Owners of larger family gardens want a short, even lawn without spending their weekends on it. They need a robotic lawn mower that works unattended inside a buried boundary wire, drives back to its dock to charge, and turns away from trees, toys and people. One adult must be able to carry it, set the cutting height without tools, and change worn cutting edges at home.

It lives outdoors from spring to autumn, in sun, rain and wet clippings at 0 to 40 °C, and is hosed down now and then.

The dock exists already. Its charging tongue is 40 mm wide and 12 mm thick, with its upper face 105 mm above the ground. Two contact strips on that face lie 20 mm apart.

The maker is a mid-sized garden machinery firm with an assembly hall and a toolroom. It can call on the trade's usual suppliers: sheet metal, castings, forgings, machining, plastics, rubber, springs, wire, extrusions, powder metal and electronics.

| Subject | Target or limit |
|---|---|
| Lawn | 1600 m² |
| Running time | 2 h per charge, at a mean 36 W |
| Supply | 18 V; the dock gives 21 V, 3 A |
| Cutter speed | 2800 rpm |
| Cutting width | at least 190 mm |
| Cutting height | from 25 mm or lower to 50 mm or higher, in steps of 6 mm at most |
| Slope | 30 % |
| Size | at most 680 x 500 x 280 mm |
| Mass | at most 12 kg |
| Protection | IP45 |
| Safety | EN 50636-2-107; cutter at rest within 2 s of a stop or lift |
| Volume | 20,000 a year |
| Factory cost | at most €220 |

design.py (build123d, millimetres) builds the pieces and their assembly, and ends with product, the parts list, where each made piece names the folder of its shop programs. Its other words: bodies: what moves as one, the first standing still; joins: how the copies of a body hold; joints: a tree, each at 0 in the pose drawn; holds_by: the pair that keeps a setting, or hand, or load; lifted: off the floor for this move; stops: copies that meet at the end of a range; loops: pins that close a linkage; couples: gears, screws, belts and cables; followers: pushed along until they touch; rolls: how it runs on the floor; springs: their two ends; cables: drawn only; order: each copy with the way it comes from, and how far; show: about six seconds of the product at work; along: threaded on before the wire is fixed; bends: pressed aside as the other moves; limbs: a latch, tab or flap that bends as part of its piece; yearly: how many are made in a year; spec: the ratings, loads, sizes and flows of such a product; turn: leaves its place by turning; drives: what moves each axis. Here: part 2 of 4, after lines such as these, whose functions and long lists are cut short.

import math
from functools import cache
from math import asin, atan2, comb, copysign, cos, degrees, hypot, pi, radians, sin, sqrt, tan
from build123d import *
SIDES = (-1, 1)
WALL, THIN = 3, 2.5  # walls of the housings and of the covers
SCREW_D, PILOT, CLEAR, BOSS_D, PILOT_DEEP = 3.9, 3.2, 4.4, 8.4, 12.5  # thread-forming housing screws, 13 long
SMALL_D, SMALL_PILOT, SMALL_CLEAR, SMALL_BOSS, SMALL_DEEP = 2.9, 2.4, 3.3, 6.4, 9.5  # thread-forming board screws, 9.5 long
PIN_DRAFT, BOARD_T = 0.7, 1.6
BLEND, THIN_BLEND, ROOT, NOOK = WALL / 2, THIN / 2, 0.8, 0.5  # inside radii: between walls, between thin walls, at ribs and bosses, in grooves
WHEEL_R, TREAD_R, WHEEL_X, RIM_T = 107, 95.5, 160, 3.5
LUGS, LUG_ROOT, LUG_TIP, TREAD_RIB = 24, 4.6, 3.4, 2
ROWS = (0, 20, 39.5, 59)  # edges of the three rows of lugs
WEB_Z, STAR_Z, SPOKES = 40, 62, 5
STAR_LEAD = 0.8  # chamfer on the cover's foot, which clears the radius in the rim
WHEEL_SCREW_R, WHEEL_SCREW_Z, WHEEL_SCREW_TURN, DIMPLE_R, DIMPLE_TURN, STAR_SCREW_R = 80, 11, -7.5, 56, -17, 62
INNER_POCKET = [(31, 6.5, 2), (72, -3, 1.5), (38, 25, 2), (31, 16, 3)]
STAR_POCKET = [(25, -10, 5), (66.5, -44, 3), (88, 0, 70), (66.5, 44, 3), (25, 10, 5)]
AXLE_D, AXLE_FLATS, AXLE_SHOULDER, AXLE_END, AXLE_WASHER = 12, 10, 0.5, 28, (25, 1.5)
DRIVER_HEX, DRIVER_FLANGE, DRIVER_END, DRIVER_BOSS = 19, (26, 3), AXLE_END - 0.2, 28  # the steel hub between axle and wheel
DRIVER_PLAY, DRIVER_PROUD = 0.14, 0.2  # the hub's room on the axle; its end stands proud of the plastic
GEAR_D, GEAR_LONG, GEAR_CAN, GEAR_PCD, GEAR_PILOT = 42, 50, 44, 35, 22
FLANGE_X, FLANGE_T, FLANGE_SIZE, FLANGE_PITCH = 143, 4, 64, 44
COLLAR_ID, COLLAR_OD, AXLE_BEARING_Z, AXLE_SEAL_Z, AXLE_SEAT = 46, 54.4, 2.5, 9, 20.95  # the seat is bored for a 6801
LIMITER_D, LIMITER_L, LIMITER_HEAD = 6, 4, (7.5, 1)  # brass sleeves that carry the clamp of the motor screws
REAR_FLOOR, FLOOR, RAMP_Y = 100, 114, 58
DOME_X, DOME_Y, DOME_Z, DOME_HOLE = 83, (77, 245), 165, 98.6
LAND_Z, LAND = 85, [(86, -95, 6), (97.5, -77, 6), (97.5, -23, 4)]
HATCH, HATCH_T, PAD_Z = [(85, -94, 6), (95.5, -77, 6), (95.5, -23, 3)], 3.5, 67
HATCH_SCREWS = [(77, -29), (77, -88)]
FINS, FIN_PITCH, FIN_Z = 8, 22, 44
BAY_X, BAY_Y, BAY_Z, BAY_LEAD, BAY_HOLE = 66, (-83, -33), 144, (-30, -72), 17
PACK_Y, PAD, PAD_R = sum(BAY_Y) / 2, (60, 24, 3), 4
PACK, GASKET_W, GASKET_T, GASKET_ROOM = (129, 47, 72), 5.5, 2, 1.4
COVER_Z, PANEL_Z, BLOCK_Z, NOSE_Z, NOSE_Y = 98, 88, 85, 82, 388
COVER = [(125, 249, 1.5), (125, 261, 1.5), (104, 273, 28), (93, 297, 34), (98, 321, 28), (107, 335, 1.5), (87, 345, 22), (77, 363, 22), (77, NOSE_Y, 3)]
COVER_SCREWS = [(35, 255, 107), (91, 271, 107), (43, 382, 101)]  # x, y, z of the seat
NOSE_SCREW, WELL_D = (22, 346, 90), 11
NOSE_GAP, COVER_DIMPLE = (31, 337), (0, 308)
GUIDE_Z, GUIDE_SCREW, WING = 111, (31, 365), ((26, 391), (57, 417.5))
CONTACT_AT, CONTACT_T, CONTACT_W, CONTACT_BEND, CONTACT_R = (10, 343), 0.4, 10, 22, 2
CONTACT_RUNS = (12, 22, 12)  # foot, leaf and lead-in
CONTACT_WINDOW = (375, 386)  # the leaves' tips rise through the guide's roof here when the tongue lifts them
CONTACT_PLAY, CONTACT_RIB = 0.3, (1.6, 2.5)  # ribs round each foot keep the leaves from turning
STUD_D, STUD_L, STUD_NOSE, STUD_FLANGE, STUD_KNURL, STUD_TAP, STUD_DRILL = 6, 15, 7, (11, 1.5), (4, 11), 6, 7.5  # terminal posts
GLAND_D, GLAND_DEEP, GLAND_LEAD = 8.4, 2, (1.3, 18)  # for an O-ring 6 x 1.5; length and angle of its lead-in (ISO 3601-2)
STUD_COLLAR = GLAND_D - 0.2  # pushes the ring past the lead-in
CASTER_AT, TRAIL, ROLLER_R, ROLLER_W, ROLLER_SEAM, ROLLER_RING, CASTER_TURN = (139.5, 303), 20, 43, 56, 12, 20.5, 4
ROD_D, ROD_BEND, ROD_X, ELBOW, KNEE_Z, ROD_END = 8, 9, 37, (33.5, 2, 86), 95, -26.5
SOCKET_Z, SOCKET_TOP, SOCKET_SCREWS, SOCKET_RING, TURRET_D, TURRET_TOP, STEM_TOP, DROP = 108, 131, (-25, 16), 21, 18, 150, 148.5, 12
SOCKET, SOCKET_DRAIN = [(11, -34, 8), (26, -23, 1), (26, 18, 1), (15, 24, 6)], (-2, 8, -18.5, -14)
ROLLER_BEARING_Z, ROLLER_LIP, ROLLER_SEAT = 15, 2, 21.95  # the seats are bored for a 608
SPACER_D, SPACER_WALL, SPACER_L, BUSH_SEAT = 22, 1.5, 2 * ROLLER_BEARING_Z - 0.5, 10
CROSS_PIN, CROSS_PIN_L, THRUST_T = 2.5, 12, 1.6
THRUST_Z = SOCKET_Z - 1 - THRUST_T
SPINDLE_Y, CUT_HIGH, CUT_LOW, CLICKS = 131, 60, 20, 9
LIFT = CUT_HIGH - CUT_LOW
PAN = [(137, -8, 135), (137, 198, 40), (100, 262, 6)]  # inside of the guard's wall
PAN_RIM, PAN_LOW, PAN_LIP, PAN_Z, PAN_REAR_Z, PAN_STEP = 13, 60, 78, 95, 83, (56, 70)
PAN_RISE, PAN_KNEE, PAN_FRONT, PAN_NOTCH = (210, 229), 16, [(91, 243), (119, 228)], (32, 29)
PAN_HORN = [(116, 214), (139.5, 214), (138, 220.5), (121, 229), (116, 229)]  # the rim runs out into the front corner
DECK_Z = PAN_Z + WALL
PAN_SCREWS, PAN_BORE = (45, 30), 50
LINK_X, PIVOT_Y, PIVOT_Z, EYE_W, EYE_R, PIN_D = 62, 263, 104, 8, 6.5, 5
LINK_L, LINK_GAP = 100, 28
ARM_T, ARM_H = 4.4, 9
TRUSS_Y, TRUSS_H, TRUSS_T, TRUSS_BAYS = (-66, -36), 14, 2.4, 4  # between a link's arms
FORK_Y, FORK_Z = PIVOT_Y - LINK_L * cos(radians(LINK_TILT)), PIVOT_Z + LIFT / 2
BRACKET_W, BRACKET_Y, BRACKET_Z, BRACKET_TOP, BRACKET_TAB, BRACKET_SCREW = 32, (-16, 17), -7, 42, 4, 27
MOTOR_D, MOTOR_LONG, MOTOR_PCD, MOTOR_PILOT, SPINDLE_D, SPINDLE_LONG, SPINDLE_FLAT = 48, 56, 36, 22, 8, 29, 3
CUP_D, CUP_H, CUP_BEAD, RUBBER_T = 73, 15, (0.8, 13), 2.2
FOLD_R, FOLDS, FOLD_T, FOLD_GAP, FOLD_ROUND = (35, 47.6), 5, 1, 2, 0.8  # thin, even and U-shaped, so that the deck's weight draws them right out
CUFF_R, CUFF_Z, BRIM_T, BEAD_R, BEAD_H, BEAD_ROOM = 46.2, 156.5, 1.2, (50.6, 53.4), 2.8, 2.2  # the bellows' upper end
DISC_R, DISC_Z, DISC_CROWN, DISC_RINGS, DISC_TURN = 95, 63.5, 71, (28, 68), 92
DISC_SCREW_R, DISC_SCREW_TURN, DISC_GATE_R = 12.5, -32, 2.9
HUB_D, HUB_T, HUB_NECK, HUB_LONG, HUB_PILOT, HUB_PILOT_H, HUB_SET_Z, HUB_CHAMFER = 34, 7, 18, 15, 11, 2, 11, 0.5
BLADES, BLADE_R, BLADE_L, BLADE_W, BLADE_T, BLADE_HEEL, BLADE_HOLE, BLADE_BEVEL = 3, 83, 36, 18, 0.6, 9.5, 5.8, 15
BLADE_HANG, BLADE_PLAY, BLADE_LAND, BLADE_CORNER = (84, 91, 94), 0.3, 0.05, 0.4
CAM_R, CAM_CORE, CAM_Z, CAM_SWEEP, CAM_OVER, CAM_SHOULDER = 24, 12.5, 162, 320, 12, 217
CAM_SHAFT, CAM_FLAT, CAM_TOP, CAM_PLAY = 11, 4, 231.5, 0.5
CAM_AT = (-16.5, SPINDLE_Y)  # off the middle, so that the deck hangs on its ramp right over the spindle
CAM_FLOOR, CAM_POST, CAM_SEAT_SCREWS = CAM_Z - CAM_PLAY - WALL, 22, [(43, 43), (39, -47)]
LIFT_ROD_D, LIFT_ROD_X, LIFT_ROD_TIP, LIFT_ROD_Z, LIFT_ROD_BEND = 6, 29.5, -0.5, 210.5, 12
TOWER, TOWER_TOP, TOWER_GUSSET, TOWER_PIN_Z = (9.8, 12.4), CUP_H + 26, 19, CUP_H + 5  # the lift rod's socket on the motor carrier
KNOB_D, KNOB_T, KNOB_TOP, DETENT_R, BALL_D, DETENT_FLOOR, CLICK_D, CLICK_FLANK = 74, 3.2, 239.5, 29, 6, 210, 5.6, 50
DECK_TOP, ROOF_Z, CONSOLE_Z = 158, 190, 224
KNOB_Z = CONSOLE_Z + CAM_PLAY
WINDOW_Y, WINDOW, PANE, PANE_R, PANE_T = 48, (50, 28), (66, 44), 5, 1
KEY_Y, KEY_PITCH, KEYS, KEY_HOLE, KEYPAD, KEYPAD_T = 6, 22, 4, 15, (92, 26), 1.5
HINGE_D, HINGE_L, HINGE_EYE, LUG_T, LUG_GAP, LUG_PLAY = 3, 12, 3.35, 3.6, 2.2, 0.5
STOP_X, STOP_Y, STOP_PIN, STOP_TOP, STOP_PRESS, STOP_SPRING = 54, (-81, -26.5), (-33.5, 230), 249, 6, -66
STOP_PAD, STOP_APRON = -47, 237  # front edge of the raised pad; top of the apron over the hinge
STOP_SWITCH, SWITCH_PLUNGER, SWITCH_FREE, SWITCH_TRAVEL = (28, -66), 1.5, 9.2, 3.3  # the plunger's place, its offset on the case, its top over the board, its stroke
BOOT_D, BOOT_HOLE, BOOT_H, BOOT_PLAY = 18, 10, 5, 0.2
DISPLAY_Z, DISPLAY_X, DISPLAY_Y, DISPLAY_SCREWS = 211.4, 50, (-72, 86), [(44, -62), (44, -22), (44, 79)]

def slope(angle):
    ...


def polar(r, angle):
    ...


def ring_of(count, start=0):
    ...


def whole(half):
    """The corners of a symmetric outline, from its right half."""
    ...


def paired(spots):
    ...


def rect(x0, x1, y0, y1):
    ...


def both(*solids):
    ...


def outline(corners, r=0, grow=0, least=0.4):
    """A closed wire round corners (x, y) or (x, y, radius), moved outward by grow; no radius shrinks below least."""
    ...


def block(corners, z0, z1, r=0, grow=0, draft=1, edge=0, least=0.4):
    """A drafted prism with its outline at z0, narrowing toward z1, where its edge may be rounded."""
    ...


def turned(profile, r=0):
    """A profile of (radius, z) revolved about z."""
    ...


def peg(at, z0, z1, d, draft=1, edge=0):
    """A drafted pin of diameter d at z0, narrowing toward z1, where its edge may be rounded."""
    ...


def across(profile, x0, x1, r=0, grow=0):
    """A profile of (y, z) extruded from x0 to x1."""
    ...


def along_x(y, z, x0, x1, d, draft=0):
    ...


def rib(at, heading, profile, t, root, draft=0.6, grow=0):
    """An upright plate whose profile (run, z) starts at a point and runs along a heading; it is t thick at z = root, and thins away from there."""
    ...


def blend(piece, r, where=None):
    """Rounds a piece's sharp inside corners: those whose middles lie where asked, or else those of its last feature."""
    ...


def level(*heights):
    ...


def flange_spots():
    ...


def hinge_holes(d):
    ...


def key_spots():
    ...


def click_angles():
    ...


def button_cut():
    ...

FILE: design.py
def make_stop_button():
    """A flap with a raised pad well behind its hinge: its front wall rests on the console, and its rear edge meets it when two pegs have pushed the boots in."""
    pad, apron = whole([(STOP_X, STOP_Y[0], 6), (STOP_X, STOP_PAD, 6)]), whole([(STOP_X, STOP_PAD - 12, 3.5), (STOP_X, STOP_Y[1], 3.5)])
    with BuildPart() as button:
        add([block(pad, CONSOLE_Z, STOP_TOP, edge=4), block(apron, CONSOLE_Z, STOP_APRON, edge=2)])
        blend(button, THIN_BLEND)
        add([block(pad, CONSOLE_Z, STOP_TOP - THIN, grow=-THIN, edge=1.5), block(apron, CONSOLE_Z, STOP_APRON - THIN, grow=-THIN, edge=THIN_BLEND, least=THIN_BLEND + 0.25)], mode=Mode.SUBTRACT)
        add(button_cut(), mode=Mode.SUBTRACT)
        add([peg((0, STOP_SPRING), STOP_TOP - 1, STOP_TOP - 8, 4.4), *[peg(at, STOP_TOP - 1, CONSOLE_Z + BOOT_H + BOOT_PLAY, 4.4) for at in paired([STOP_SWITCH])]])
        blend(button, NOOK)
        add(both(hinge_holes(HINGE_EYE)[1]), mode=Mode.SUBTRACT)
    return button.part


def make_stop_boot():
    """Seals a hole in the console. Its stem pushes a stop switch 3 mm in, of which 0.8 open the contact."""
    rim, hole, tip = BOOT_D / 2, BOOT_HOLE / 2, DISPLAY_Z + BOARD_T + SWITCH_FREE + BOOT_PLAY - CONSOLE_Z
    with BuildPart() as boot:
        add(turned([(hole, 0), (rim, 0), (rim - 0.1, 1.2), (hole + 0.4, 1.2), (3.3, 3.2), (3.1, BOOT_H), (0, BOOT_H), (0, tip), (1.8, tip), (2, 2.6), (3, 2.6), (hole - 0.1, 0.6)]))
    return boot.part


def make_display_window():
    with BuildPart() as pane:
        with BuildSketch():
            RectangleRounded(*PANE, PANE_R)
        extrude(amount=PANE_T)
    return pane.part


def make_keypad():
    """A rubber mat that seals the key holes; each button hangs in a thin web, and rests on its switch."""
    spots, r = [(x, 0) for x, _ in key_spots()], KEY_HOLE / 2
    with BuildPart() as mat:
        with BuildSketch():
            RectangleRounded(*KEYPAD, 5)
        extrude(amount=KEYPAD_T)
        add([Pos(at) * turned([(0, 1), (r - 2, 1), (r - 2.2, 4, 1), (0, 4)]) for at in spots])
        add([Pos(at) * turned([(r - 2.3, 0), (r, 0), (r - 0.2, 0.8), (r - 2.1, 0.8)]) for at in spots], mode=Mode.SUBTRACT)
    return mat.part


# ---------------------------------------------------------------- hatch and covers

def gasket_outline(grow):
    return outline(rect(-BAY_X, BAY_X, *BAY_Y), 3, 1.5 + grow)


def make_battery_hatch():
    under, pad = LAND_Z - HATCH_T, rect(-BAY_X - 0.5, BAY_X + 0.5, BAY_Y[0] - 1, BAY_Y[1] + 1.5)
    with BuildPart() as hatch:
        add(block(whole(HATCH), LAND_Z, under, draft=2, edge=1))
        add(block(pad, under + 1, PAD_Z, r=4, grow=WALL, draft=2, edge=2.5))
        blend(hatch, BLEND)
        add(block(pad, LAND_Z, PAD_Z + WALL, r=4, draft=1, edge=BLEND), mode=Mode.SUBTRACT)
        extrude(Face(Pos(0, 0, LAND_Z) * gasket_outline(GASKET_W + 0.4)), GASKET_ROOM, dir=(0, 0, -1), mode=Mode.SUBTRACT)
        fins = []
        for x in [(k - (FINS - 1) / 2) * FIN_PITCH for k in range(FINS)]:  # the fins comb the grass and keep feet from the blades
            tip = -82 + abs(x) / 12
            if abs(x) < BAY_X:
                fins.append(rib((x, 0), 90, [(tip + 28, PAD_Z + 1), (tip + 2, FIN_Z), (tip - 1, FIN_Z), (BAY_Y[0] - 0.2, PAD_Z + 1)], 3, PAD_Z, 1.5))
            else:
                fins.append(rib((x, 0), 90, [(-42, under + 1), (-46, PAD_Z + 1), (tip + 2, FIN_Z), (tip - 1, FIN_Z), (BAY_Y[0] + 2, under + 1)], 3.2, under, 1.1))
        add(fins)
        blend(hatch, ROOT)
        add([rib(at, heading, [(half + 0.1, PAD_Z + 2), (half + 4, PAD_Z + 2), (half + 4, under), (half + 0.4, under)], 1.8, PAD_Z + WALL) for at, heading, half in
             [((0, PACK_Y), a, PACK[0] / 2) for a in (0, 180)] + [((x, PACK_Y), a, PACK[1] / 2) for x in (-40, 40) for a in (90, 270)]])  # hold the battery
        blend(hatch, NOOK, lambda p: PAD_Z + WALL - 0.1 < p.Z < under - 1)
        with Locations(*[(*at, LAND_Z) for at in paired(HATCH_SCREWS)]):
            Hole(CLEAR / 2, HATCH_T)
    return hatch.part


def make_hatch_gasket():
    with BuildPart() as gasket:
        extrude(Face(gasket_outline(GASKET_W), [gasket_outline(0)]), GASKET_T, dir=(0, 0, 1))
    return gasket.part


def make_battery_pad():
    with BuildPart() as pad:
        with BuildSketch():
            RectangleRounded(*PAD[:2], PAD_R)
        extrude(amount=PAD[2])
    return pad.part


def cover_body(inset):
    """The front cover's tray with its two raised panels; with inset, the room inside."""
    top = FLOOR - 0.5
    panel = block(rect(-42, 42, 264, 340), COVER_Z + inset + 0.5, PANEL_Z + inset, r=12, grow=-inset, draft=8, edge=0 if inset else 1.5)
    ramp = across([(318 + inset, COVER_Z + inset + 1), (329 + inset / 2, BLOCK_Z + inset, 8), (400, BLOCK_Z + inset), (400, COVER_Z + inset + 1)], -80, 80)
    nose = block(rect(-69.5, 69.5, 300, NOSE_Y - 0.5), COVER_Z + inset + 0.5, BLOCK_Z - 1, r=3, grow=-inset, draft=4) & ramp
    if not inset:
        nose = nose.solid().fillet(1.5, [e for e in nose.edges() if abs(e.center().X) > 60 and e.center().Z < BLOCK_Z + 0.1])
    return [block(whole(COVER), COVER_Z + inset, top, grow=-inset, draft=-1), panel, nose]


def cover_notches():
    """Room for the hinge brackets and their screws, the dock guide, and the bosses that stand in the cover's wall."""
    bracket = block(rect(LINK_X - BRACKET_W / 2 - 0.8, LINK_X + BRACKET_W / 2 + 0.8, 240, PIVOT_Y + BRACKET_Y[1] + 0.8), FLOOR, COVER_Z - 1, draft=-3)
    window = block(rect(LINK_X - 8.5, LINK_X + 8.5, PIVOT_Y + 10, 301), COVER_Z + THIN, COVER_Z, r=1.5, draft=-3)
    bosses = [block(rect(x - 5.2, x + 5.2, y - 8, y + 8), z + THIN, FLOOR, draft=-3) for x, y, z in COVER_SCREWS[::2]]
    return [*both(bracket.fuse(window), *bosses), block(rect(-NOSE_GAP[0], NOSE_GAP[0], NOSE_GAP[1], 400), FLOOR, BLOCK_Z - 1, r=3, draft=-3)]


def make_front_cover():
    x, y, seat = COVER_SCREWS[2]
    with BuildPart() as cover:
        add(cover_body(0))
        add(cover_body(THIN), mode=Mode.SUBTRACT)
        add(both(*[peg(at, COVER_Z + 1, at[2] + THIN, WELL_D + 4) for at in COVER_SCREWS[:2]],
                 block(rect(x - 8, x + 8, y - 8, NOSE_Y - 1.8), BLOCK_Z + 1, seat + THIN, r=2, draft=0.6)))
        add(both(*[peg(at, COVER_Z, at[2], WELL_D) for at in COVER_SCREWS[:2]], *[peg(at, at[2], at[2] + THIN, CLEAR, 0) for at in COVER_SCREWS],
                 block(rect(x - WELL_D / 2, x + WELL_D / 2, y - WELL_D / 2, 400), BLOCK_Z, seat, r=5)), mode=Mode.SUBTRACT)
        add([*cover_notches(), peg(COVER_DIMPLE, PANEL_Z, PANEL_Z + 0.4, 15, 50)], mode=Mode.SUBTRACT)
        add(peg(COVER_DIMPLE, PANEL_Z + 1, PANEL_Z, 4, 30))
    return cover.part


def make_nose_cover():
    seat = NOSE_SCREW[2]
    with BuildPart() as cover:
        add(block(whole([(36.5, 332, 16), (36.5, NOSE_Y + 2, 2)]), BLOCK_Z, NOSE_Z, draft=3, edge=1.2))
        add(both(peg(NOSE_SCREW, BLOCK_Z - 1, seat + THIN, WELL_D + 4.5)))
        add(both(peg(NOSE_SCREW, NOSE_Z, seat, WELL_D), peg(NOSE_SCREW, seat, seat + THIN, CLEAR, 0)), mode=Mode.SUBTRACT)
    return cover.part


def make_dock_guide():
    """The funnel that leads the dock's tongue under the charge contacts."""
    (x0, y0), (x1, y1) = WING
    run, heading = hypot(x1 - x0, y1 - y0), degrees(atan2(y1 - y0, x1 - x0))
    wing = [(0, FLOOR - 1), (0.5, BLOCK_Z + 1), (run - 16, BLOCK_Z + 1, 6), (run - 1, 98, 4), (run, FLOOR - 1)]
    (x, y), half, (t, high) = CONTACT_AT, CONTACT_W / 2 + CONTACT_PLAY, CONTACT_RIB
    heel = y - CONTACT_RUNS[0] / 2 - CONTACT_PLAY
    roof = [(17, heel - 2, 1), (17, 355, 2), (37, 355, 4), (37, 371, 3), (28, 373, 2), (28, y0 - 5, 0), (x1 + 4, y1 - 3, 2), (x1 - 1.5, y1 + 3.3, 2)]
    plate = block(rect(-x1 - 10, x1 + 10, heel - 10, y1 + 10), FLOOR, GUIDE_Z, draft=0)
    with BuildPart() as funnel:
        add([plate, *both(rib((x0, y0), heading, wing, 7.6, GUIDE_Z))])
        blend(funnel, ROOT, level(GUIDE_Z))
    with BuildPart() as guide:
        add([plate, *both(rib((x0 - 2, 0), 90, [(356, FLOOR - 1), (357, BLOCK_Z + 2), (y0 + 2, BLOCK_Z + 2), (y0 + 2.5, FLOOR - 1)], 2.8, GUIDE_Z))])
        blend(guide, 1, level(GUIDE_Z))
        add(funnel.part)
        add(block(whole(roof), FLOOR, BLOCK_Z, draft=0), mode=Mode.INTERSECT)
        add(both(rib((x0, y0), heading, [(-0.1, FLOOR + 3), *wing[1:-1], (run + 0.3, FLOOR + 3)], 3.4, GUIDE_Z + 4, grow=-2.2)), mode=Mode.SUBTRACT)
        add(both(block(rect(x - half - t, x + half + t, heel - t, 354), GUIDE_Z, GUIDE_Z - high, r=1) - block(rect(x - half, x + half, heel, 356), GUIDE_Z, GUIDE_Z - high, draft=-1)))
        add(both(peg(GUIDE_SCREW, GUIDE_Z, FLOOR, CLEAR, 0), peg(CONTACT_AT, GUIDE_Z, FLOOR, STUD_NOSE + 1, 0), peg(CONTACT_AT, FLOOR - STUD_FLANGE[1], FLOOR, STUD_FLANGE[0] + 0.8, 0),
                 block(rect(x - half, x + half, *CONTACT_WINDOW), GUIDE_Z, FLOOR, r=1)), mode=Mode.SUBTRACT)
    return guide.part


def make_terminal_post():
    """Leads the charge current through the floor, whose underside is z = 0. Its plain shank takes the O-ring above a collar, and a blind M3 at each end a screw."""
    r, (flange, t), nose, lead = STUD_D / 2, STUD_FLANGE, GUIDE_Z - FLOOR, GLAND_LEAD[0]
    with BuildPart() as post:
        with BuildSketch(Plane.XZ):
            Polygon((0, nose), (STUD_NOSE / 2, nose), (STUD_NOSE / 2, -t), (flange / 2, -t), (flange / 2, 0), (STUD_COLLAR / 2, 0), (STUD_COLLAR / 2, lead), (r, lead),
                    (r, STUD_L - 0.5), (r - 0.5, STUD_L), (0, STUD_L), align=None)
        revolve(axis=Axis.Z)
        hole = turned([(0, 0), (1.5, 0), (1.5, -STUD_TAP), (1.25, -STUD_TAP), (1.25, -STUD_DRILL), (0, -STUD_DRILL - 0.75)])
        add([Pos(0, 0, STUD_L) * hole, Pos(0, 0, nose) * Rot(180, 0, 0) * hole], mode=Mode.SUBTRACT)
    return post.part


def make_charge_contact():
    """A spring-hard leaf with its foot on z = 0 about the screw, rising along +x. It stands free until the dock's tongue bends it."""
    foot, leaf, lead = CONTACT_RUNS
    t, a, r = CONTACT_T, CONTACT_BEND, CONTACT_R + CONTACT_T / 2
    with BuildPart() as contact:
        with BuildLine(Plane.XZ) as path:
            base = Line((-foot / 2, t / 2), (foot / 2, t / 2))
            knee = JernArc((foot / 2, t / 2), (1, 0), r, a)
            start = (foot / 2 + r * sin(radians(a)), t / 2 + r - r * cos(radians(a)))
            tip = (start[0] + polar(leaf, a)[0], start[1] + polar(leaf, a)[1])
            Line(start, tip)
            JernArc(tip, polar(1, a), r, -2 * a)
            PolarLine((tip[0] + 2 * r * sin(radians(a)), tip[1]), lead, -a)
        with BuildSketch(Plane(base @ 0, x_dir=(0, 1, 0), z_dir=(1, 0, 0))):
            Rectangle(CONTACT_W, t)
        sweep(path=path.wire())
        Cylinder(SMALL_CLEAR / 2, 4 * t, mode=Mode.SUBTRACT)
    return contact.part


# ---------------------------------------------------------------- drive wheels

def lug_row(root, end, phase):
    """One row of lugs, drafted from the mould's parting at root to their free end."""
    shape = [(TREAD_R - 1.5, -LUG_ROOT / 2), (WHEEL_R, -LUG_TIP / 2, 1), (WHEEL_R, LUG_TIP / 2, 1), (TREAD_R - 1.5, LUG_ROOT / 2)]
    lug = block(shape, root, end, draft=0.6)
    return [Rot(0, 0, a) * lug for a in ring_of(LUGS, phase * 360 / LUGS)]


def wheel_screw_spots():
    return [polar(WHEEL_SCREW_R, a) for a in ring_of(SPOKES, WHEEL_SCREW_TURN)]


def star_screw_spots():
    return [polar(STAR_SCREW_R, a) for a in ring_of(SPOKES, 180 / SPOKES)]


def make_wheel_inner():
    lean, bore = ROWS[1] * slope(0.6), TREAD_R - RIM_T
    eye = DRIVER_FLANGE[0] / 2 + 1.5
    with BuildPart() as wheel:
        add(turned([(eye, 0), (bore - 1.2, 0), (bore - 0.8, 0.8), (bore - 0.4, 0), (TREAD_R - lean, 0), (TREAD_R, ROWS[1] - 2), (TREAD_R + TREAD_RIB, ROWS[1] - 1.6), (TREAD_R + TREAD_RIB, ROWS[1]),
                    (bore + 1.3, ROWS[1]), (bore + 1.2, ROWS[1] + THIN), (bore + 0.1, ROWS[1] + THIN), (bore - lean, WALL), (eye, WALL)]))
        add(lug_row(ROWS[1], ROWS[0], 0.5))
        add([*[Rot(0, 0, a) * block(INNER_POCKET, 1, 9.5, grow=THIN - 0.2, draft=10) for a in ring_of(SPOKES)], *[peg(at, 1, WHEEL_SCREW_Z + THIN, WELL_D + 4) for at in wheel_screw_spots()]])
        add([*[Rot(0, 0, a) * block(INNER_POCKET, 0, 7, draft=10) for a in ring_of(SPOKES)], *[peg(at, 0, WHEEL_SCREW_Z, WELL_D - 1) for at in wheel_screw_spots()]], mode=Mode.SUBTRACT)
        add([*[peg(at, WHEEL_SCREW_Z, WHEEL_SCREW_Z + THIN, CLEAR, 0) for at in wheel_screw_spots()], *[peg(polar(DIMPLE_R, a), 0, WALL, 5, 0) for a in ring_of(SPOKES, DIMPLE_TURN)]], mode=Mode.SUBTRACT)
        add(Pos(*wheel_screw_spots()[1]) * Rot(0, 0, 360 / SPOKES + WHEEL_SCREW_TURN) * block(rect(-5.5, 7.5, -7, 13), 0, 0.8, r=1, draft=10), mode=Mode.SUBTRACT)
    return wheel.part


def make_wheel_hub():
    """Takes the torque from the axle's two flats, and passes it to the wheel over a hexagon."""
    d, top = DRIVER_FLANGE
    with BuildPart() as hub:
        with BuildSketch(Plane.XY.offset(AXLE_SHOULDER)):
            Circle(d / 2)
        extrude(amount=top - AXLE_SHOULDER)
        with BuildSketch(Plane.XY.offset(top)) as hexagon:
            RegularPolygon(DRIVER_HEX / 2, 6, major_radius=False)
            fillet(hexagon.vertices(), 1.5)
        extrude(amount=DRIVER_END - top)
        with BuildSketch() as seat:
            Circle((AXLE_D + DRIVER_PLAY) / 2)
            Rectangle(AXLE_FLATS + DRIVER_PLAY, 2 * AXLE_D, mode=Mode.INTERSECT)
        extrude(amount=AXLE_END, mode=Mode.SUBTRACT)
        chamfer(hub.faces().sort_by(Axis.Z)[-1].outer_wire().edges(), 0.5)
        with BuildSketch(Plane.XY.offset(AXLE_SHOULDER)):  # a lead-in that ends in a land
            offset(seat.sketch, 0.45, kind=Kind.INTERSECTION)
        extrude(amount=0.3, taper=45, mode=Mode.SUBTRACT)
    return hub.part

def make_wheel_outer():
    lean, bore, web_top, boss_z = ROWS[1] * slope(0.6), TREAD_R - RIM_T, WEB_Z + WALL, WHEEL_SCREW_Z + THIN
    seat, r, well, seam = DRIVER_FLANGE[1], DRIVER_BOSS / 2, AXLE_WASHER[0] / 2 + 0.6, Rot(0, 0, 11)
    with BuildPart() as wheel:
        add(seam * turned([(0, seat), (r - 0.3, seat), (r, DRIVER_END - 5, 3), (well + 2.6, DRIVER_END - 2, 3), (well + 2.9, WEB_Z, BLEND), (bore, WEB_Z, BLEND),
                           (bore + lean, ROWS[1] + THIN + 0.3), (bore + 2, ROWS[1] + THIN + 0.3), (bore + 2.1, ROWS[1]), (TREAD_R - lean, ROWS[1]),
                           (TREAD_R, ROWS[2] - 1.3), (TREAD_R + TREAD_RIB, ROWS[2] - 0.9), (TREAD_R + TREAD_RIB, ROWS[2] + 0.9), (TREAD_R, ROWS[2] + 1.3),
                           (TREAD_R - lean, ROWS[3], 1), (bore + lean, ROWS[3]), (bore, web_top, BLEND), (0, web_top)]))
        add([rib((0, 0), a, [(r - 1, 6), (26, 22), (bore + 1, 26), (bore + 1, WEB_Z + 1), (r - 1, WEB_Z + 1)], 2.4, WEB_Z)
             for a in (*ring_of(SPOKES, WHEEL_SCREW_TURN), *ring_of(SPOKES, 180 / SPOKES))])
        add([*[peg(at, WEB_Z + 1, boss_z, BOSS_D + 0.8) for at in wheel_screw_spots()], *[peg(at, WEB_Z + 1, web_top - SMALL_DEEP - 2, SMALL_BOSS + 0.4) for at in star_screw_spots()]])
        blend(wheel, ROOT, lambda p: hypot(p.X, p.Y) < bore + 1)
        add([*lug_row(ROWS[2], ROWS[1], 0), *lug_row(ROWS[2], ROWS[3] - 1, 0.5)])
        add([*[peg(at, boss_z, boss_z + PILOT_DEEP, PILOT, PIN_DRAFT) for at in wheel_screw_spots()], *[peg(at, web_top, boss_z + PILOT_DEEP + THIN, 4.6) for at in wheel_screw_spots()],
             *[peg(at, web_top, web_top - SMALL_DEEP, SMALL_PILOT, PIN_DRAFT) for at in star_screw_spots()]], mode=Mode.SUBTRACT)
        with BuildSketch(Plane.XY.offset(seat)) as hexagon:  # the hub is pressed in
            RegularPolygon(DRIVER_HEX / 2 - 0.025, 6, major_radius=False)
            fillet(hexagon.vertices(), 1.2)
        extrude(amount=DRIVER_END - seat, mode=Mode.SUBTRACT)
        add([peg((0, 0), web_top, DRIVER_END - DRIVER_PROUD, 2 * well + 0.6, edge=NOOK), peg((0, 0), seat, seat + 1.5, DRIVER_HEX + 1.6, 45)], mode=Mode.SUBTRACT)
    return wheel.part


def make_wheel_cover():
    floor, edge = WEB_Z + WALL, TREAD_R - RIM_T - 0.7
    star = lambda grow, low, r=0: [Rot(0, 0, a) * block(STAR_POCKET, STAR_Z + 0.5, low, grow=grow, draft=20, edge=r, least=r + 0.4) for a in ring_of(SPOKES, 180 / SPOKES)]
    with BuildPart() as cover:
        add(turned([(0, floor), (edge - STAR_LEAD, floor), (edge, floor + STAR_LEAD), (edge - 0.4, ROWS[3] - 0.2), (edge - 1.1, ROWS[3] + 0.5), (edge - 4, ROWS[3] + 0.5), (edge - 4.6, ROWS[3] - 0.3),
                    (edge - 5.2, ROWS[3] + 0.5), (81, STAR_Z - 0.7), (30, STAR_Z), (0, STAR_Z)]))
        add(turned([(0, floor), (edge - THIN, floor), (edge - THIN - 0.4, ROWS[3] - 2.2, THIN_BLEND), (82.5, STAR_Z - 3.5, 4), (0, STAR_Z - THIN)]).cut(*star(2.4, floor - 1)), mode=Mode.SUBTRACT)
        blend(cover, THIN_BLEND, lambda p: p.Z > ROWS[2] and hypot(p.X, p.Y) < edge - 6)
        add(star(0, floor + THIN, THIN_BLEND), mode=Mode.SUBTRACT)
        add([*[Rot(0, 0, a) * block([(37, -5), (54, -17), (54, 17), (37, 5)], floor, floor + THIN, r=1.5, draft=0) for a in ring_of(SPOKES, 180 / SPOKES)],
             *[peg(at, floor, floor + THIN, SMALL_CLEAR, 0) for at in star_screw_spots()]], mode=Mode.SUBTRACT)
    return cover.part


def gear_screw_spots():
    return [polar(GEAR_PCD / 2, a) for a in ring_of(4)]


def make_motor_flange():
    """Carries the gearmotor, the axle's bearing and its lip seal, and shields them from grass."""
    shape, nose = rect(-FLANGE_SIZE / 2, FLANGE_SIZE / 2, -FLANGE_SIZE / 2, FLANGE_SIZE / 2), AXLE_SEAL_Z + 7
    with BuildPart() as flange:
        add(block(shape, 0, nose - 2, r=13))
        add(block(shape, nose - 2, FLANGE_T, r=13, grow=-2.6, edge=THIN_BLEND), mode=Mode.SUBTRACT)
        add(block(shape, 0, -9.5, r=13) - block(shape, 0, -9.5, r=13, grow=-2.4, draft=-1))
        blend(flange, THIN_BLEND)
        add(peg((0, 0), FLANGE_T - 1, nose, 27.2))
        blend(flange, THIN_BLEND)
        add([peg(at, FLANGE_T, FLANGE_T + THIN_BLEND, LIMITER_HEAD[0] + 0.1, 0) for at in gear_screw_spots()], mode=Mode.SUBTRACT)  # flat seats for the limiters' heads
        add(turned([(GEAR_D / 2 + 0.15, 0), (GEAR_D / 2 + 0.2, -3), (COLLAR_ID / 2 - 0.7, -3), (COLLAR_ID / 2 - 0.35, -2.4), (COLLAR_ID / 2 - 0.35, 0)]))
        add(turned([(0, 0), (GEAR_PILOT / 2 + 0.05, 0), (GEAR_PILOT / 2 + 0.05, 2), (AXLE_SEAT / 2, AXLE_BEARING_Z), (AXLE_SEAT / 2, AXLE_BEARING_Z + 5), (9.2, AXLE_BEARING_Z + 5), (9.2, AXLE_SEAL_Z),
                    (10.95, AXLE_SEAL_Z), (10.95, nose - 0.6), (11.3, nose), (0, nose)]), mode=Mode.SUBTRACT)
        add(turned([(23.7, 0), (26.4, 0), (26.3, 1.5, NOOK), (23.8, 1.5, NOOK)]), mode=Mode.SUBTRACT)  # for the O-ring 48 x 2
        with Locations(*[(*at, FLANGE_T) for at in flange_spots()]):
            Hole(CLEAR / 2, FLANGE_T)
        with Locations(*[(*at, FLANGE_T) for at in gear_screw_spots()]):
            Hole(LIMITER_D / 2 - 0.025, FLANGE_T)
    return flange.part


# ---------------------------------------------------------------- casters

def roller_half(tongue):
    """A barrel or its cap, each with a bearing seat, z outward from the roller's middle; the barrel has the tongue of the shear joint, the cap its step."""
    r, side, mouth, seat_end, seam = ROLLER_R, ROLLER_W / 2, ROLLER_BEARING_Z - 4, ROLLER_BEARING_Z + 7, ROLLER_SEAM
    if tongue:
        joint = [(r - WALL - 0.3, -seam - 2), (r - 1.8, -seam - 2), (r - 1.8, -seam), (r - 0.9, -seam), (r - 0.5, 0.5 - seam), (r - 0.3, 0), (r, 0)]
    else:
        joint = [(r - WALL - 0.5, seam + 2.2), (r - 1.8, seam + 2.2), (r - 1.8, seam), (r - 0.4, seam)]
    with BuildPart() as half:
        add(turned([*joint, (r - 0.9, side, 15), (ROLLER_RING + 0.4, side), (ROLLER_RING, side - 0.5), (ROLLER_RING - 0.4, side), (11, side, 1), (10.3, seat_end + ROLLER_LIP), (8.4, seat_end + ROLLER_LIP),
                    (8.4, seat_end + 0.4), (9.5, seat_end + 0.4), (9.5, seat_end), (ROLLER_SEAT / 2, seat_end), (ROLLER_SEAT / 2, ROLLER_BEARING_Z + 0.5), (SPACER_D / 2 + 0.2, ROLLER_BEARING_Z),
                    (SPACER_D / 2 + 0.25, mouth + 0.6), (SPACER_D / 2 + 0.7, mouth), (13.6, mouth), (13.9, side - WALL, 1), (r - 1 - WALL, side - WALL, 10.3)]))
        add([rib((0, 0), a, [(13, ROLLER_BEARING_Z), (r - 3.4, 16.5), (r - 4, 20.5), (r - 8, side - 3.5), (r - 16, side - 2), (13, side - 2)], 1.8, side - 2) for a in ring_of(6)])
    return half.part


def make_roller_barrel():
    return roller_half(True)


def make_roller_cap():
    return roller_half(False)


def make_roller_spacer():
    """Lies between the outer rings, so that a side load can't push a bearing out of its seat."""
    with BuildPart() as spacer:
        Cylinder(SPACER_D / 2, SPACER_L)
        Cylinder(SPACER_D / 2 - SPACER_WALL, SPACER_L, mode=Mode.SUBTRACT)
    return spacer.part


def caster_rod_corners():
    return [(ROD_END, TRAIL, ROLLER_R), (ROD_X, TRAIL, ROLLER_R), ELBOW, (0, 0, KNEE_Z), (0, 0, STEM_TOP)]


def bent_rod(corners, d, radius):
    p = [Vector(c) for c in corners]
    edges, start = [], p[0]
    for before, corner, after in zip(p, p[1:], p[2:]):
        a, b = (corner - before).normalized(), (after - corner).normalized()
        reach = radius * slope(a.get_angle(b) / 2)
        edges += [Edge.make_line(start, corner - a * reach), Edge.make_tangent_arc(corner - a * reach, a, corner + b * reach)]
        start = corner + b * reach
    with BuildPart() as rod:
        with BuildSketch(Plane(p[0], z_dir=p[1] - p[0])):
            Circle(d / 2)
        sweep(path=Wire([*edges, Edge.make_line(start, p[-1])]))
        chamfer([e for face in rod.faces().filter_by(GeomType.PLANE) for e in face.edges()], 0.5)
    return rod.part


def cross_pin_places():
    """Under the thrust washer, and beside the roller's bearing; each lies where bending strains the rod least."""
    return [Pos(0, 0, THRUST_Z - CROSS_PIN / 2) * Rot(0, -90, 0), Pos(ROLLER_BEARING_Z + 7 + CROSS_PIN / 2, TRAIL, ROLLER_R) * Rot(-90, 0, 0)]


def make_caster_rod():
    """One cross pin bears the nose's weight against the lower bush, and one keeps the roller off the bend."""
    with BuildPart() as rod:
        add(bent_rod(caster_rod_corners(), ROD_D, ROD_BEND))
        with Locations(*cross_pin_places()):
            Cylinder(CROSS_PIN / 2, ROD_D + 1, mode=Mode.SUBTRACT)
    return rod.part


def make_caster_socket():
    shape, bore, screws = whole(SOCKET), BUSH_SEAT / 2, [(0, y) for y in SOCKET_SCREWS]
    with BuildPart() as socket:
        add(block(shape, FLOOR, SOCKET_Z, draft=2, edge=0.6))
        add(block(shape, FLOOR, SOCKET_Z + THIN, grow=-THIN), mode=Mode.SUBTRACT)
        add([peg((0, 0), SOCKET_Z + 1, SOCKET_TOP, TURRET_D - 0.3), *[peg(at, SOCKET_Z + 1, FLOOR, BOSS_D + 1.4) for at in screws]])
        add([turned([(0, SOCKET_Z), (bore + 0.3, SOCKET_Z), (bore, SOCKET_Z + 0.5), (bore, SOCKET_TOP - 0.5), (bore + 0.3, SOCKET_TOP), (0, SOCKET_TOP)]),
             turned([(SOCKET_RING - 0.5, SOCKET_Z), (SOCKET_RING + 0.5, SOCKET_Z), (SOCKET_RING, SOCKET_Z + 0.6)]), *[peg(at, SOCKET_Z, FLOOR, CLEAR, -0.5) for at in screws],
             block(rect(*SOCKET_DRAIN), SOCKET_Z, SOCKET_Z + THIN, r=0.8, draft=0)], mode=Mode.SUBTRACT)
    return socket.part


# ---------------------------------------------------------------- cutting deck

def pan_step(up):
    """What lies above the guard's lower rear floor."""
    y0, y1 = [y - up * 0.4 for y in PAN_STEP]
    return across([(-40, PAN_REAR_Z + up), (y0, PAN_REAR_Z + up, 8), (y1 + (y1 - y0) / 2, PAN_Z + up + (PAN_Z - PAN_REAR_Z) / 2), (-40, 110)], -170, 170)


def pan_rise(up, top=PAN_Z):
    """What lies under the slope on which the guard's rim ends."""
    (y0, y1), steep = [y - up for y in PAN_RISE], (PAN_Z - PAN_LOW) / (PAN_RISE[1] - PAN_RISE[0])
    return across([(y0 - 30, PAN_LOW - 5), (y0 - 5 / steep, PAN_LOW - 5), (y0 + (top - PAN_LOW) / steep, top), (300, top), (300, 40), (y0 - 30, 40)], -170, 170)


def pan_room():
    return block(whole(PAN), PAN_LOW - 1, PAN_Z, draft=3, edge=2) - pan_step(0)


def pan_trough(inset, top):
    """The guard's rounded rim, whose ends curve up; with inset, the hollow in it."""
    low, (y0, y1) = PAN_LOW + inset, [y - inset * 0.6 for y in PAN_RISE]
    ring = block(whole(PAN), low - 1, top, grow=PAN_RIM - inset, draft=-1.5) - block(whole(PAN), low - 1, top, grow=inset * 0.95, draft=3)
    side = across([(-60, low), (y0, low, PAN_KNEE - inset), (y1, PAN_Z + inset), (-60, PAN_Z + inset)], -170, 170)
    ring = (ring & side).solid()
    return ring.fillet(5.5 - inset, [e for e in ring.edges() if e.center().Z < top - 1 and all(side.distance_to(e @ t) < 1e-3 and not side.is_inside(e @ t + Vector(0, 0, -0.1)) for t in (0.3, 0.7))
                                     and abs((e @ 0 - e @ 1).Y) + abs((e @ 0 - e @ 1).X) > 1])


def pan_screw_spots():
    return [(a * PAN_SCREWS[0], b * PAN_SCREWS[1]) for a in SIDES for b in SIDES]


def make_guard_pan():
    (x0, y0), (x1, y1) = PAN_FRONT
    with BuildPart() as pan:
        add(block(whole(PAN), PAN_LOW + 8, DECK_Z, grow=THIN - 0.5, draft=3, edge=3) - pan_step(WALL))
        add(pan_room(), mode=Mode.SUBTRACT)
        blend(pan, BLEND)
        add(pan_trough(0, PAN_LIP) - pan_trough(THIN, PAN_LIP + 1))
        add(both(*((block(PAN_HORN, PAN_LIP - 1, PAN_Z - 1) & pan_rise(THIN + 0.3)) - pan_room()).solids()))
        add([pan_rise(0), block(whole([(x0, y0, 3), (x1, y1, 3), (160, y1, 0), (160, 300, 0)]), DECK_Z + 1, PAN_Z - 5, draft=0)], mode=Mode.SUBTRACT)
        add(both(block(rect(PAN_NOTCH[0], 125, -30, PAN_NOTCH[1]), DECK_Z, PAN_LIP + 0.5, r=2, draft=3)), mode=Mode.SUBTRACT)  # clear the motor humps
        add([rib((0, SPINDLE_Y), a, [(start, DECK_Z - 1), (start + 1, DECK_Z + 7), (end, DECK_Z + 1), (end + 1, DECK_Z - 1)], 1.8, DECK_Z)
             for a, start, end in ((0, 77, 126), (180, 77, 126), (25, 85, 130), (155, 85, 130), (-22, 83, 124), (202, 83, 124), (90, 48, 106), (70, 51, 110), (110, 51, 110))])
        blend(pan, ROOT)
        add([peg((0, SPINDLE_Y), PAN_Z, DECK_Z, PAN_BORE, 0), *[peg((x, SPINDLE_Y + y), PAN_Z, DECK_Z, CLEAR, 0) for x, y in pan_screw_spots()]], mode=Mode.SUBTRACT)
    return pan.part


def fork_holes(d):
    return [along_x(FORK_Y - SPINDLE_Y, FORK_Z - DECK_Z + up, LINK_X - 9.5, LINK_X + 9.5, d) for up in (0, LINK_GAP)]


def motor_screw_spots():
    return [polar(MOTOR_PCD / 2, a) for a in ring_of(4, 45)]


def cup_step(inset):
    """Beside the motor, the cup's floor steps up to its rim; with inset, the room under it."""
    side = block(rect(LIFT_ROD_X - TOWER[0] / 2, CUP_D, -CUP_D, CUP_D), CUP_H - inset, 0, grow=-inset, draft=-0.5)
    return (side & peg((0, 0), 0, CUP_H, CUP_D - 2 * max(inset, 1), 0.5)).solid()


def rod_tower():
    """Stands on the step, between motor and bellows, with a gusset to each side."""
    x0, x1, half = LIFT_ROD_X - TOWER[0] / 2, LIFT_ROD_X + TOWER[0] / 2, TOWER[1] / 2
    gussets = block(rect(x0, x0 + THIN, -CUP_D, CUP_D), CUP_H, TOWER_TOP, draft=0.5) & across(whole([(TOWER_GUSSET, CUP_H), (half - 1, TOWER_TOP)]), 0, CUP_D)
    return [block([(x0, -half), (x1, -half, 4), (x1, half, 4), (x0, half)], CUP_H, TOWER_TOP, draft=0.5), gussets.solid()]


def rod_pin_place():
    """Near the rod's end, where bending strains it least."""
    return Pos(LIFT_ROD_X, 0, TOWER_PIN_Z) * Rot(-90, 0, 0)


def make_motor_carrier():
    """Cup for the blade motor, with a socket for the lift rod and a fork at each side for the deck links; its origin is the spindle on top of the pan."""
    y, top = FORK_Y - SPINDLE_Y, FORK_Z - DECK_Z + LINK_GAP + 7
    cheek = [(y - 30, 1), (y + 9, 1), (y + 7, top, 6), (y - 11, top, 2)]
    r, (bead, crest) = CUP_D / 2, CUP_BEAD
    with BuildPart() as carrier:
        add(both(*[rib((LINK_X + way * (EYE_W / 2 + 2.15), 0), 90, cheek, 4.3, WALL, 0.55) for way in SIDES],
                 rib((LINK_X, y - 9.5), 0, [(-5.5, 1), (5.5, 1), (5.5, top - 6), (-5.5, top - 6)], 3.2, WALL, 0.55)))
        blend(carrier, BLEND, lambda p: WALL < p.Z < top - 7)
        add(block(rect(-73, 73, -40, 45), 0, WALL, r=3, draft=0))
        blend(carrier, THIN_BLEND, level(WALL))
        add([turned([(r - THIN - 0.3, 1), (r, 1), (r, crest - bead), (r + bead, crest), (r - 0.4, CUP_H), (r - THIN, CUP_H)]), peg((0, 0), 1, -8, 21.5),  # a bead keeps the bellows on
             cup_step(0), *[peg(at, 1, PILOT_DEEP + 2, BOSS_D) for at in pan_screw_spots()]])
        blend(carrier, 1, lambda p: level(0, WALL)(p) or WALL < p.Z < CUP_H and hypot(p.X, p.Y) < r - 1)
        add(rod_tower())
        blend(carrier, 1, lambda p: p.Z > CUP_H - 0.1 and hypot(p.X, p.Y) < r)
        add(cup_step(THIN), mode=Mode.SUBTRACT)
        blend(carrier, 1)
        add([turned([(PAN_BORE / 2 - 2, 1), (PAN_BORE / 2 - 0.1, 1), (PAN_BORE / 2 - 0.1, -2.2), (PAN_BORE / 2 - 0.5, -2.8), (PAN_BORE / 2 - 2, -2.8)]),
             *[peg(at, 1, WALL - LIMITER_L, LIMITER_D + 3) for at in motor_screw_spots()]])
        add(turned([(0, -8), (8.3, -8), (7.95, -7.4), (7.95, -1), (6, -1), (6, 0.8), (MOTOR_PILOT / 2 + 0.05, 0.8), (MOTOR_PILOT / 2 + 0.05, 2.6), (MOTOR_PILOT / 2 + 0.4, WALL), (0, WALL)]), mode=Mode.SUBTRACT)
        add([*both(*fork_holes(PIN_D - 0.05)), *[peg(at, 0, PILOT_DEEP - 0.5, PILOT, PIN_DRAFT) for at in pan_screw_spots()],
             *[peg(at, WALL - LIMITER_L, WALL, LIMITER_D - 0.05, 0) for at in motor_screw_spots()]], mode=Mode.SUBTRACT)
        add([peg((LIFT_ROD_X, 0), CUP_H, TOWER_TOP, LIFT_ROD_D - 0.05, 0), peg((LIFT_ROD_X, 0), TOWER_TOP, TOWER_TOP - 0.8, LIFT_ROD_D + 0.5, 20)], mode=Mode.SUBTRACT)
        with Locations(rod_pin_place()):
            Cylinder(CROSS_PIN / 2, TOWER[1] + 1, mode=Mode.SUBTRACT)
    return carrier.part


def link_holes():
    return [along_x(y, 0, LINK_X - EYE_W / 2 - 0.5, LINK_X + EYE_W / 2 + 0.5, PIN_D + 0.2) for y in (0, -LINK_L)]


def truss_windows():
    """The openings between crossed diagonals, drafted to both sides of the link's middle plane."""
    (y0, y1), mid, half = TRUSS_Y, sum(TRUSS_Y) / 2, LINK_X + (ARM_T - TRUSS_T) / 2
    step = half / TRUSS_BAYS
    shapes = [[(x - step, mid), (x, y0), (x + step, mid), (x, y1)] for x in [k * step for k in range(1 - TRUSS_BAYS, TRUSS_BAYS, 2)]]
    shapes += [[(max(x - step, -half), y), (min(x + step, half), y), (x, mid)] for x in [k * step for k in range(-TRUSS_BAYS, TRUSS_BAYS + 1, 2)] for y in TRUSS_Y]
    return [block(shape, 0, way * TRUSS_H / 2, r=ROOT + TRUSS_T / 2, grow=-TRUSS_T / 2, draft=-1) for shape in shapes for way in SIDES]


def make_deck_link():
    """An H whose front eyes lie on the x axis; two of them keep the deck level. A truss between the arms keeps it from twisting, and so the lift rod on its cam."""
    eye = lambda y: [(y + a * EYE_R, b * EYE_R, EYE_R - 0.1) for a, b in rect(-1, 1, -1, 1)]
    rear, front = TRUSS_Y[0] - TRUSS_T / 2, TRUSS_Y[1] + TRUSS_T / 2
    back = [(-LINK_L, ARM_H / 2), (rear - 12, ARM_H / 2), (rear - 2, TRUSS_H / 2), (front + 2, TRUSS_H / 2), (front + 6, ARM_H / 2), (0, ARM_H / 2)]
    with BuildPart() as link:
        add(both(rib((LINK_X, 0), 90, [*back, *[(y, -z) for y, z in reversed(back)]], ARM_T, 0, 1)))
        add([block(rect(-LINK_X, LINK_X, rear, front), 0, way * TRUSS_H / 2) for way in SIDES])
        blend(link, BLEND, lambda p: rear - 1 < p.Y < front + 1)
        add(truss_windows(), mode=Mode.SUBTRACT)
        add(both(*[rib((LINK_X, 0), 90, eye(y), EYE_W, 0) for y in (0, -LINK_L)]))
        groove = along_x(0, 0, LINK_X - 1.2, LINK_X + 1.2, 2 * EYE_R + 1) - along_x(0, 0, LINK_X - 1.2, LINK_X + 1.2, 2 * EYE_R - 1.6) - across(rect(-9, 0, -4.5, 4.5), 0, 2 * LINK_X)
        add(both(*link_holes(), groove, block(rect(LINK_X - 0.8, LINK_X + 0.8, -28, -8), -4.5, -3.5, draft=5)), mode=Mode.SUBTRACT)
    return link.part


def bracket_holes():
    return [along_x(0, z, -BRACKET_W / 2 - 1, BRACKET_W / 2 + 1, PIN_D - 0.05) for z in (0, LINK_GAP)]


def bracket_drains():
    return both(block(rect(BRACKET_W / 2 - 4, BRACKET_W / 2 + 1, -10.5, -6.5), BRACKET_Z, BRACKET_Z + THIN, draft=2))


def make_hinge_bracket():
    """A hollow clevis for the front eyes of both links, with its origin on the lower pin."""
    half, (rear, front), slot = BRACKET_W / 2 - 0.4, BRACKET_Y, EYE_W / 2 + 0.6
    shape = whole([(slot, 8, 1), (slot, rear, 1), (half, rear, 1.5), (half, front - 0.4, 1.5)])
    with BuildPart() as bracket:
        add(block(shape, BRACKET_Z, BRACKET_TOP, draft=-0.52))
        add(block(rect(-9, 9, front - 3, BRACKET_SCREW + 6), BRACKET_TOP, BRACKET_TOP - BRACKET_TAB, r=1.5))
        add(both(rib((6.7, 0), 90, [(front - 2, 0), (front - 0.6, 0), (BRACKET_SCREW + 4, BRACKET_TOP - BRACKET_TAB + 0.5), (front - 2, BRACKET_TOP - BRACKET_TAB + 0.5)], 2.3, BRACKET_TOP)))  # brace the tab
        blend(bracket, ROOT, lambda p: p.Y > front - 1)
        add(block(shape, BRACKET_Z + THIN, BRACKET_TOP, grow=-2.4, draft=-0.52, least=THIN_BLEND + 0.25), mode=Mode.SUBTRACT)
        blend(bracket, THIN_BLEND, level(BRACKET_Z + THIN))
        add([*bracket_holes(), peg((0, BRACKET_SCREW), BRACKET_TOP, BRACKET_TOP - BRACKET_TAB, CLEAR, 0.5),
             block(whole([(7.2, rear - 1), (7.2, 0), (5.6, 0), (5.6, 10)]), BRACKET_Z, BRACKET_Z + 1.5, draft=20), *bracket_drains()], mode=Mode.SUBTRACT)
    return bracket.part


def bellows_line(outer=False):
    """Inner or outer face of the bellows as (radius, z), from the carrier's cup, over its bead, to the top of the dome."""
    r, (bead, crest), low = CUP_D / 2 - 0.2 + RUBBER_T * outer, CUP_BEAD, DECK_Z + CUP_H + 1
    cuff, folds = CUFF_R + RUBBER_T * outer, []
    for k in range(2 * FOLDS):
        z, wall = low + (CUFF_Z - low) * (k + 0.5) / (2 * FOLDS), FOLD_T * (k % 2 != outer)  # wall: where this face runs round the outside of a bend
        folds += [(FOLD_R[(k + 1) % 2] + FOLD_T * outer, z + way * (FOLD_GAP / 2 + wall), FOLD_ROUND + wall) for way in SIDES]
    return [(r, DECK_Z + WALL + 1), (r, DECK_Z + crest - bead - 0.2), (r + bead, DECK_Z + crest - 0.2), (r + bead, low - FOLD_T * outer, FOLD_ROUND), *folds,
            (cuff, CUFF_Z - FOLD_T * outer, FOLD_ROUND), (cuff, DOME_Z + WALL + BRIM_T * (not outer))]


def bellows_brim():
    """Upper face of the brim that lies on the dome, with its sealing bead."""
    (inner, outer), z = BEAD_R, DOME_Z + WALL
    return [(inner, z + BRIM_T), (inner + 0.7, z + BEAD_H), (outer - 0.7, z + BEAD_H), (outer, z + BRIM_T)]


def make_bellows():
    with BuildPart() as bellows:
        add(turned([*bellows_line(), *bellows_brim(), (BEAD_R[1], DOME_Z + WALL), *reversed(bellows_line(outer=True))]))
    return bellows.part


def disc_screw_spots():
    return [polar(DISC_SCREW_R, a) for a in ring_of(3, DISC_SCREW_TURN)]


def disc_face(up):
    return [(DISC_RINGS[0], DISC_CROWN + up), (DISC_RINGS[1], DISC_Z + 1 + up)]


def make_cutting_disc():
    seat, top = CUT_HIGH + BLADE_T + BLADE_PLAY, DISC_CROWN + WALL
    with BuildPart() as disc:
        add(turned([(0, seat), (7.2, seat, 3), (7.6, DISC_CROWN, 1.3), *disc_face(0), (DISC_R - 0.2, DISC_Z, 1), (DISC_R, DISC_Z + 4.5), (DISC_R - 2, DISC_Z + 4.5), (DISC_R - 2.2, DISC_Z + WALL),
                    *reversed(disc_face(WALL)), (HUB_PILOT / 2 + 0.5, top), (HUB_PILOT / 2 + 0.05, top - 0.5), (HUB_PILOT / 2 + 0.05, top - WALL), (HUB_PILOT / 2 - 0.3, CUT_HIGH + 3.5), (0, CUT_HIGH + 3.5)]))
        pad = (peg((DISC_R + 9, 0), DISC_Z + 1.5, DISC_Z - 0.8, 68, 20) & peg((0, 0), DISC_Z + 2, DISC_Z - 2, 2 * DISC_R - 2, 10)).solid()
        wing = rib((BLADE_R - 3, 0), 90, [(-37, DISC_Z + 1.5), (-10, seat + 0.5), (10, seat + 0.5), (37, DISC_Z + 1.5)], 3.2, DISC_Z + 1.5, 12)
        for a in ring_of(BLADES):
            add([Rot(0, 0, a) * s for s in (pad, wing, peg((BLADE_R, 0), DISC_Z + 1, seat, 14, 10), peg((BLADE_R, 0), DISC_Z + 1, seat + 8.5, 10.5))])
        add([*[peg(polar(BLADE_R, a), seat, seat + 8.5, 5, 0) for a in ring_of(BLADES)], *[peg(at, DISC_CROWN, top, SMALL_CLEAR, 0) for at in disc_screw_spots()],
             turned([(DISC_GATE_R - 0.5, seat), (DISC_GATE_R + 0.5, seat), (DISC_GATE_R, seat + 0.5)])], mode=Mode.SUBTRACT)
    return disc.part


def make_blade():
    """A razor blade ground on both long edges, with its origin at the pivot and its tip toward +x."""
    bevel = (BLADE_T - BLADE_LAND) / slope(BLADE_BEVEL)
    with BuildPart() as blade:
        add(across(whole([(BLADE_W / 2, 0), (BLADE_W / 2, BLADE_LAND), (BLADE_W / 2 - bevel, BLADE_T)]), -BLADE_HEEL, BLADE_L - BLADE_HEEL))
        add(block(rect(-BLADE_HEEL, BLADE_L - BLADE_HEEL, -BLADE_W / 2, BLADE_W / 2), 0, BLADE_T, r=BLADE_CORNER, draft=0), mode=Mode.INTERSECT)
        Cylinder(BLADE_HOLE / 2, 4 * BLADE_T, mode=Mode.SUBTRACT)
    return blade.part


HUB_SET_TURN = DISC_SCREW_TURN + 60


def make_blade_hub():
    with BuildPart() as hub:
        with BuildSketch(Plane.XZ):
            Polygon((0, -HUB_PILOT_H), (HUB_PILOT / 2, -HUB_PILOT_H), (HUB_PILOT / 2, 0), (HUB_D / 2, 0), (HUB_D / 2, HUB_T), (HUB_NECK / 2, HUB_T), (HUB_NECK / 2, HUB_LONG), (0, HUB_LONG), align=None)
        revolve(axis=Axis.Z)
        chamfer([e for e in hub.edges().filter_by(GeomType.CIRCLE) if e.radius > HUB_D / 2 - 1 or not -1 < e.center().Z < HUB_T + 1], HUB_CHAMFER)
        Cylinder(SPINDLE_D / 2, 3 * HUB_LONG, mode=Mode.SUBTRACT)
        chamfer(hub.edges().group_by(Axis.Z)[-1].sort_by(SortBy.RADIUS)[0], HUB_CHAMFER)
        with Locations(*[(*at, HUB_T) for at in disc_screw_spots()]):
            Hole(1.5, HUB_T)  # M3
        add(Rot(0, 0, HUB_SET_TURN) * along_x(0, HUB_SET_Z, 0, HUB_NECK, 4), mode=Mode.SUBTRACT)  # M4, for the set screw
    return hub.part


# ---------------------------------------------------------------- height adjuster

CAM_RISE = LIFT / CAM_SWEEP  # mm a degree
CAM_HIGH = LIFT_ROD_Z - LIFT_ROD_D / 2 * hypot(1, degrees(CAM_RISE) / (LIFT_ROD_TIP - CAM_AT[0] + 0.5))


def cam_ramp(inset):
    """The spiral ramp on which the lift rod hangs; with inset, the room under it."""
    sections, margin = [], CAM_OVER - inset * 2.6
    for k in range(25):
        a = -margin + (CAM_SWEEP + 2 * margin) * k / 24
        high, low = CAM_HIGH - CAM_RISE * a - inset * 1.15, CAM_Z - inset * 0.2
        lean, r = (high - low) * slope(1), CAM_R - inset
        skew = lean * (1 - k / 12)  # draft of the two end faces
        hub = CAM_CORE - (0.2 if inset else 2)
        sections.append(Rot(0, 0, a) * Wire.make_polygon([(hub, -skew, low), (r, -skew, low), (r - lean, 0, high), (hub + lean * 0.6 * bool(inset), 0, high)]))
    return Solid.make_loft(sections)


def shaft_end(play, z0, z1):
    return peg((0, 0), z0, z1, CAM_SHAFT - 0.3 + play) & block(rect(-10, CAM_FLAT + play / 2, -10, 10), z0, z1)


def make_cam_seat():
    """A cup whose rim clamps the bellows on the dome, and whose half floor carries the cam on a post; lift rod and motor lead pass beside it."""
    roof, floor, post, r = DOME_Z + WALL, CAM_FLOOR + WALL, (CAM_AT[0], 0), CUFF_R - 0.7
    inner, outer, top = BEAD_R[0] - 0.5, BEAD_R[1] + 0.5, roof + BEAD_ROOM + THIN
    with BuildPart() as seat:
        add(turned([(0, CAM_FLOOR), (r - 0.2, CAM_FLOOR, 1.5), (r, roof + BRIM_T, 1), (inner, roof + BRIM_T), (inner + 0.1, roof + BEAD_ROOM, NOOK), (outer, roof + BEAD_ROOM, ROOT), (outer + 0.1, roof),
                    (outer + 2.2, roof), (outer + 2.1, top, 1), (r - THIN, top, 1), (r - THIN - 0.2, floor, 1), (0, floor)]))
        add([*[peg(at, roof, roof + WALL, 12) for at in paired(CAM_SEAT_SCREWS)], peg(post, floor - 1, CAM_Z, 2 * CAM_CORE),
             Pos(*post) * turned([(0, CAM_Z), (CAM_CORE - THIN - 0.3, CAM_Z), (CAM_CORE - THIN - 0.7, CAM_Z + CAM_POST - 1.5), (CAM_CORE - THIN - 2, CAM_Z + CAM_POST), (0, CAM_Z + CAM_POST)])])
        blend(seat, THIN_BLEND, level(CAM_Z))
        add([peg((0, 0), CAM_FLOOR, floor, 2 * r - 8, 0) & block(rect(CAM_AT[0] + CAM_CORE + 0.5, r, -r, r), CAM_FLOOR, floor, draft=0),
             peg(post, CAM_FLOOR, CAM_Z + CAM_POST - THIN, 2 * CAM_CORE - 10.4, edge=THIN_BLEND), *[peg(at, roof, roof + WALL, CLEAR, 0) for at in paired(CAM_SEAT_SCREWS)]], mode=Mode.SUBTRACT)
    return seat.part


def make_height_cam():
    seam, bore = Rot(0, 0, -CAM_OVER - 8), CAM_CORE - THIN
    with BuildPart() as cam:
        add(seam * peg((0, 0), CAM_Z, CAM_SHOULDER, 2 * CAM_CORE))
        add(cam_ramp(0))
        fillet(cam.edges(Select.NEW).sort_by(SortBy.LENGTH)[-1], THIN_BLEND)
        add(cam_ramp(THIN), mode=Mode.SUBTRACT)
        blend(cam, THIN_BLEND)
        add([seam * peg((0, 0), CAM_Z - 1, CAM_SHOULDER - THIN, 2 * bore, edge=THIN_BLEND), seam * peg((0, 0), CAM_Z, CAM_Z + 1, 2 * bore + 1.4, 45)], mode=Mode.SUBTRACT)  # its mouth clears the post's root
        add([peg((0, 0), CAM_SHOULDER - 1, KNOB_Z + 0.2, CAM_SHAFT + 0.1, 0.7), shaft_end(0, KNOB_Z + 0.2, CAM_TOP)])
        blend(cam, THIN_BLEND, level(CAM_SHOULDER))
        add(turned([(CAM_SHAFT / 2 - 1.1, CAM_TOP), (CAM_SHAFT / 2, CAM_TOP - 1.1), (CAM_SHAFT / 2, CAM_TOP)]), mode=Mode.SUBTRACT)  # leads into the console's bore
        add(peg((0, 0), CAM_TOP, CAM_TOP - PILOT_DEEP, PILOT, PIN_DRAFT), mode=Mode.SUBTRACT)
    return cam.part


def make_height_knob():
    """A dial with a grip bar, nine dimples for the detent and a pointer, whose flanks meet the stop at both ends."""
    under, top = KNOB_Z, KNOB_Z + KNOB_T
    flank = (360 - CAM_SWEEP) / 2 - degrees(atan2(2, KNOB_D / 2 + 0.6))
    bar = rect(-9.5, 9.5, -24, 24)
    with BuildPart() as knob:
        add(turned([(0, under), (KNOB_D / 2, under), (KNOB_D / 2 - 0.1, top, 1.2), (0, top)]))
        add(block(bar, top - 1, KNOB_TOP, r=6, draft=3, edge=2.5))
        blend(knob, THIN_BLEND)
        add(Rot(0, 0, 90) * block([polar(KNOB_D / 2 - 3, -flank), polar(KNOB_D / 2 + 3, -flank), (KNOB_D / 2 + 5, 0), polar(KNOB_D / 2 + 3, flank), polar(KNOB_D / 2 - 3, flank)], under, under + 2.6, draft=0))
        add((block(bar, under, KNOB_TOP - THIN, r=6, grow=-2.3, draft=3, edge=THIN_BLEND) - peg((0, 0), under, KNOB_TOP, 15.2, -1)).solids(), mode=Mode.SUBTRACT)
        add([shaft_end(0.1, under + 0.5, CAM_TOP), peg((0, 0), under, under + 0.5, CAM_SHAFT + 0.6, 20), peg((0, 0), CAM_TOP, CAM_TOP + THIN, CLEAR, 0), peg((0, 0), KNOB_TOP, CAM_TOP + THIN, 10),
             *[peg(polar(DETENT_R, 180 + a), under, under + 1.6, CLICK_D, CLICK_FLANK) for a in click_angles()]], mode=Mode.SUBTRACT)
    return knob.part
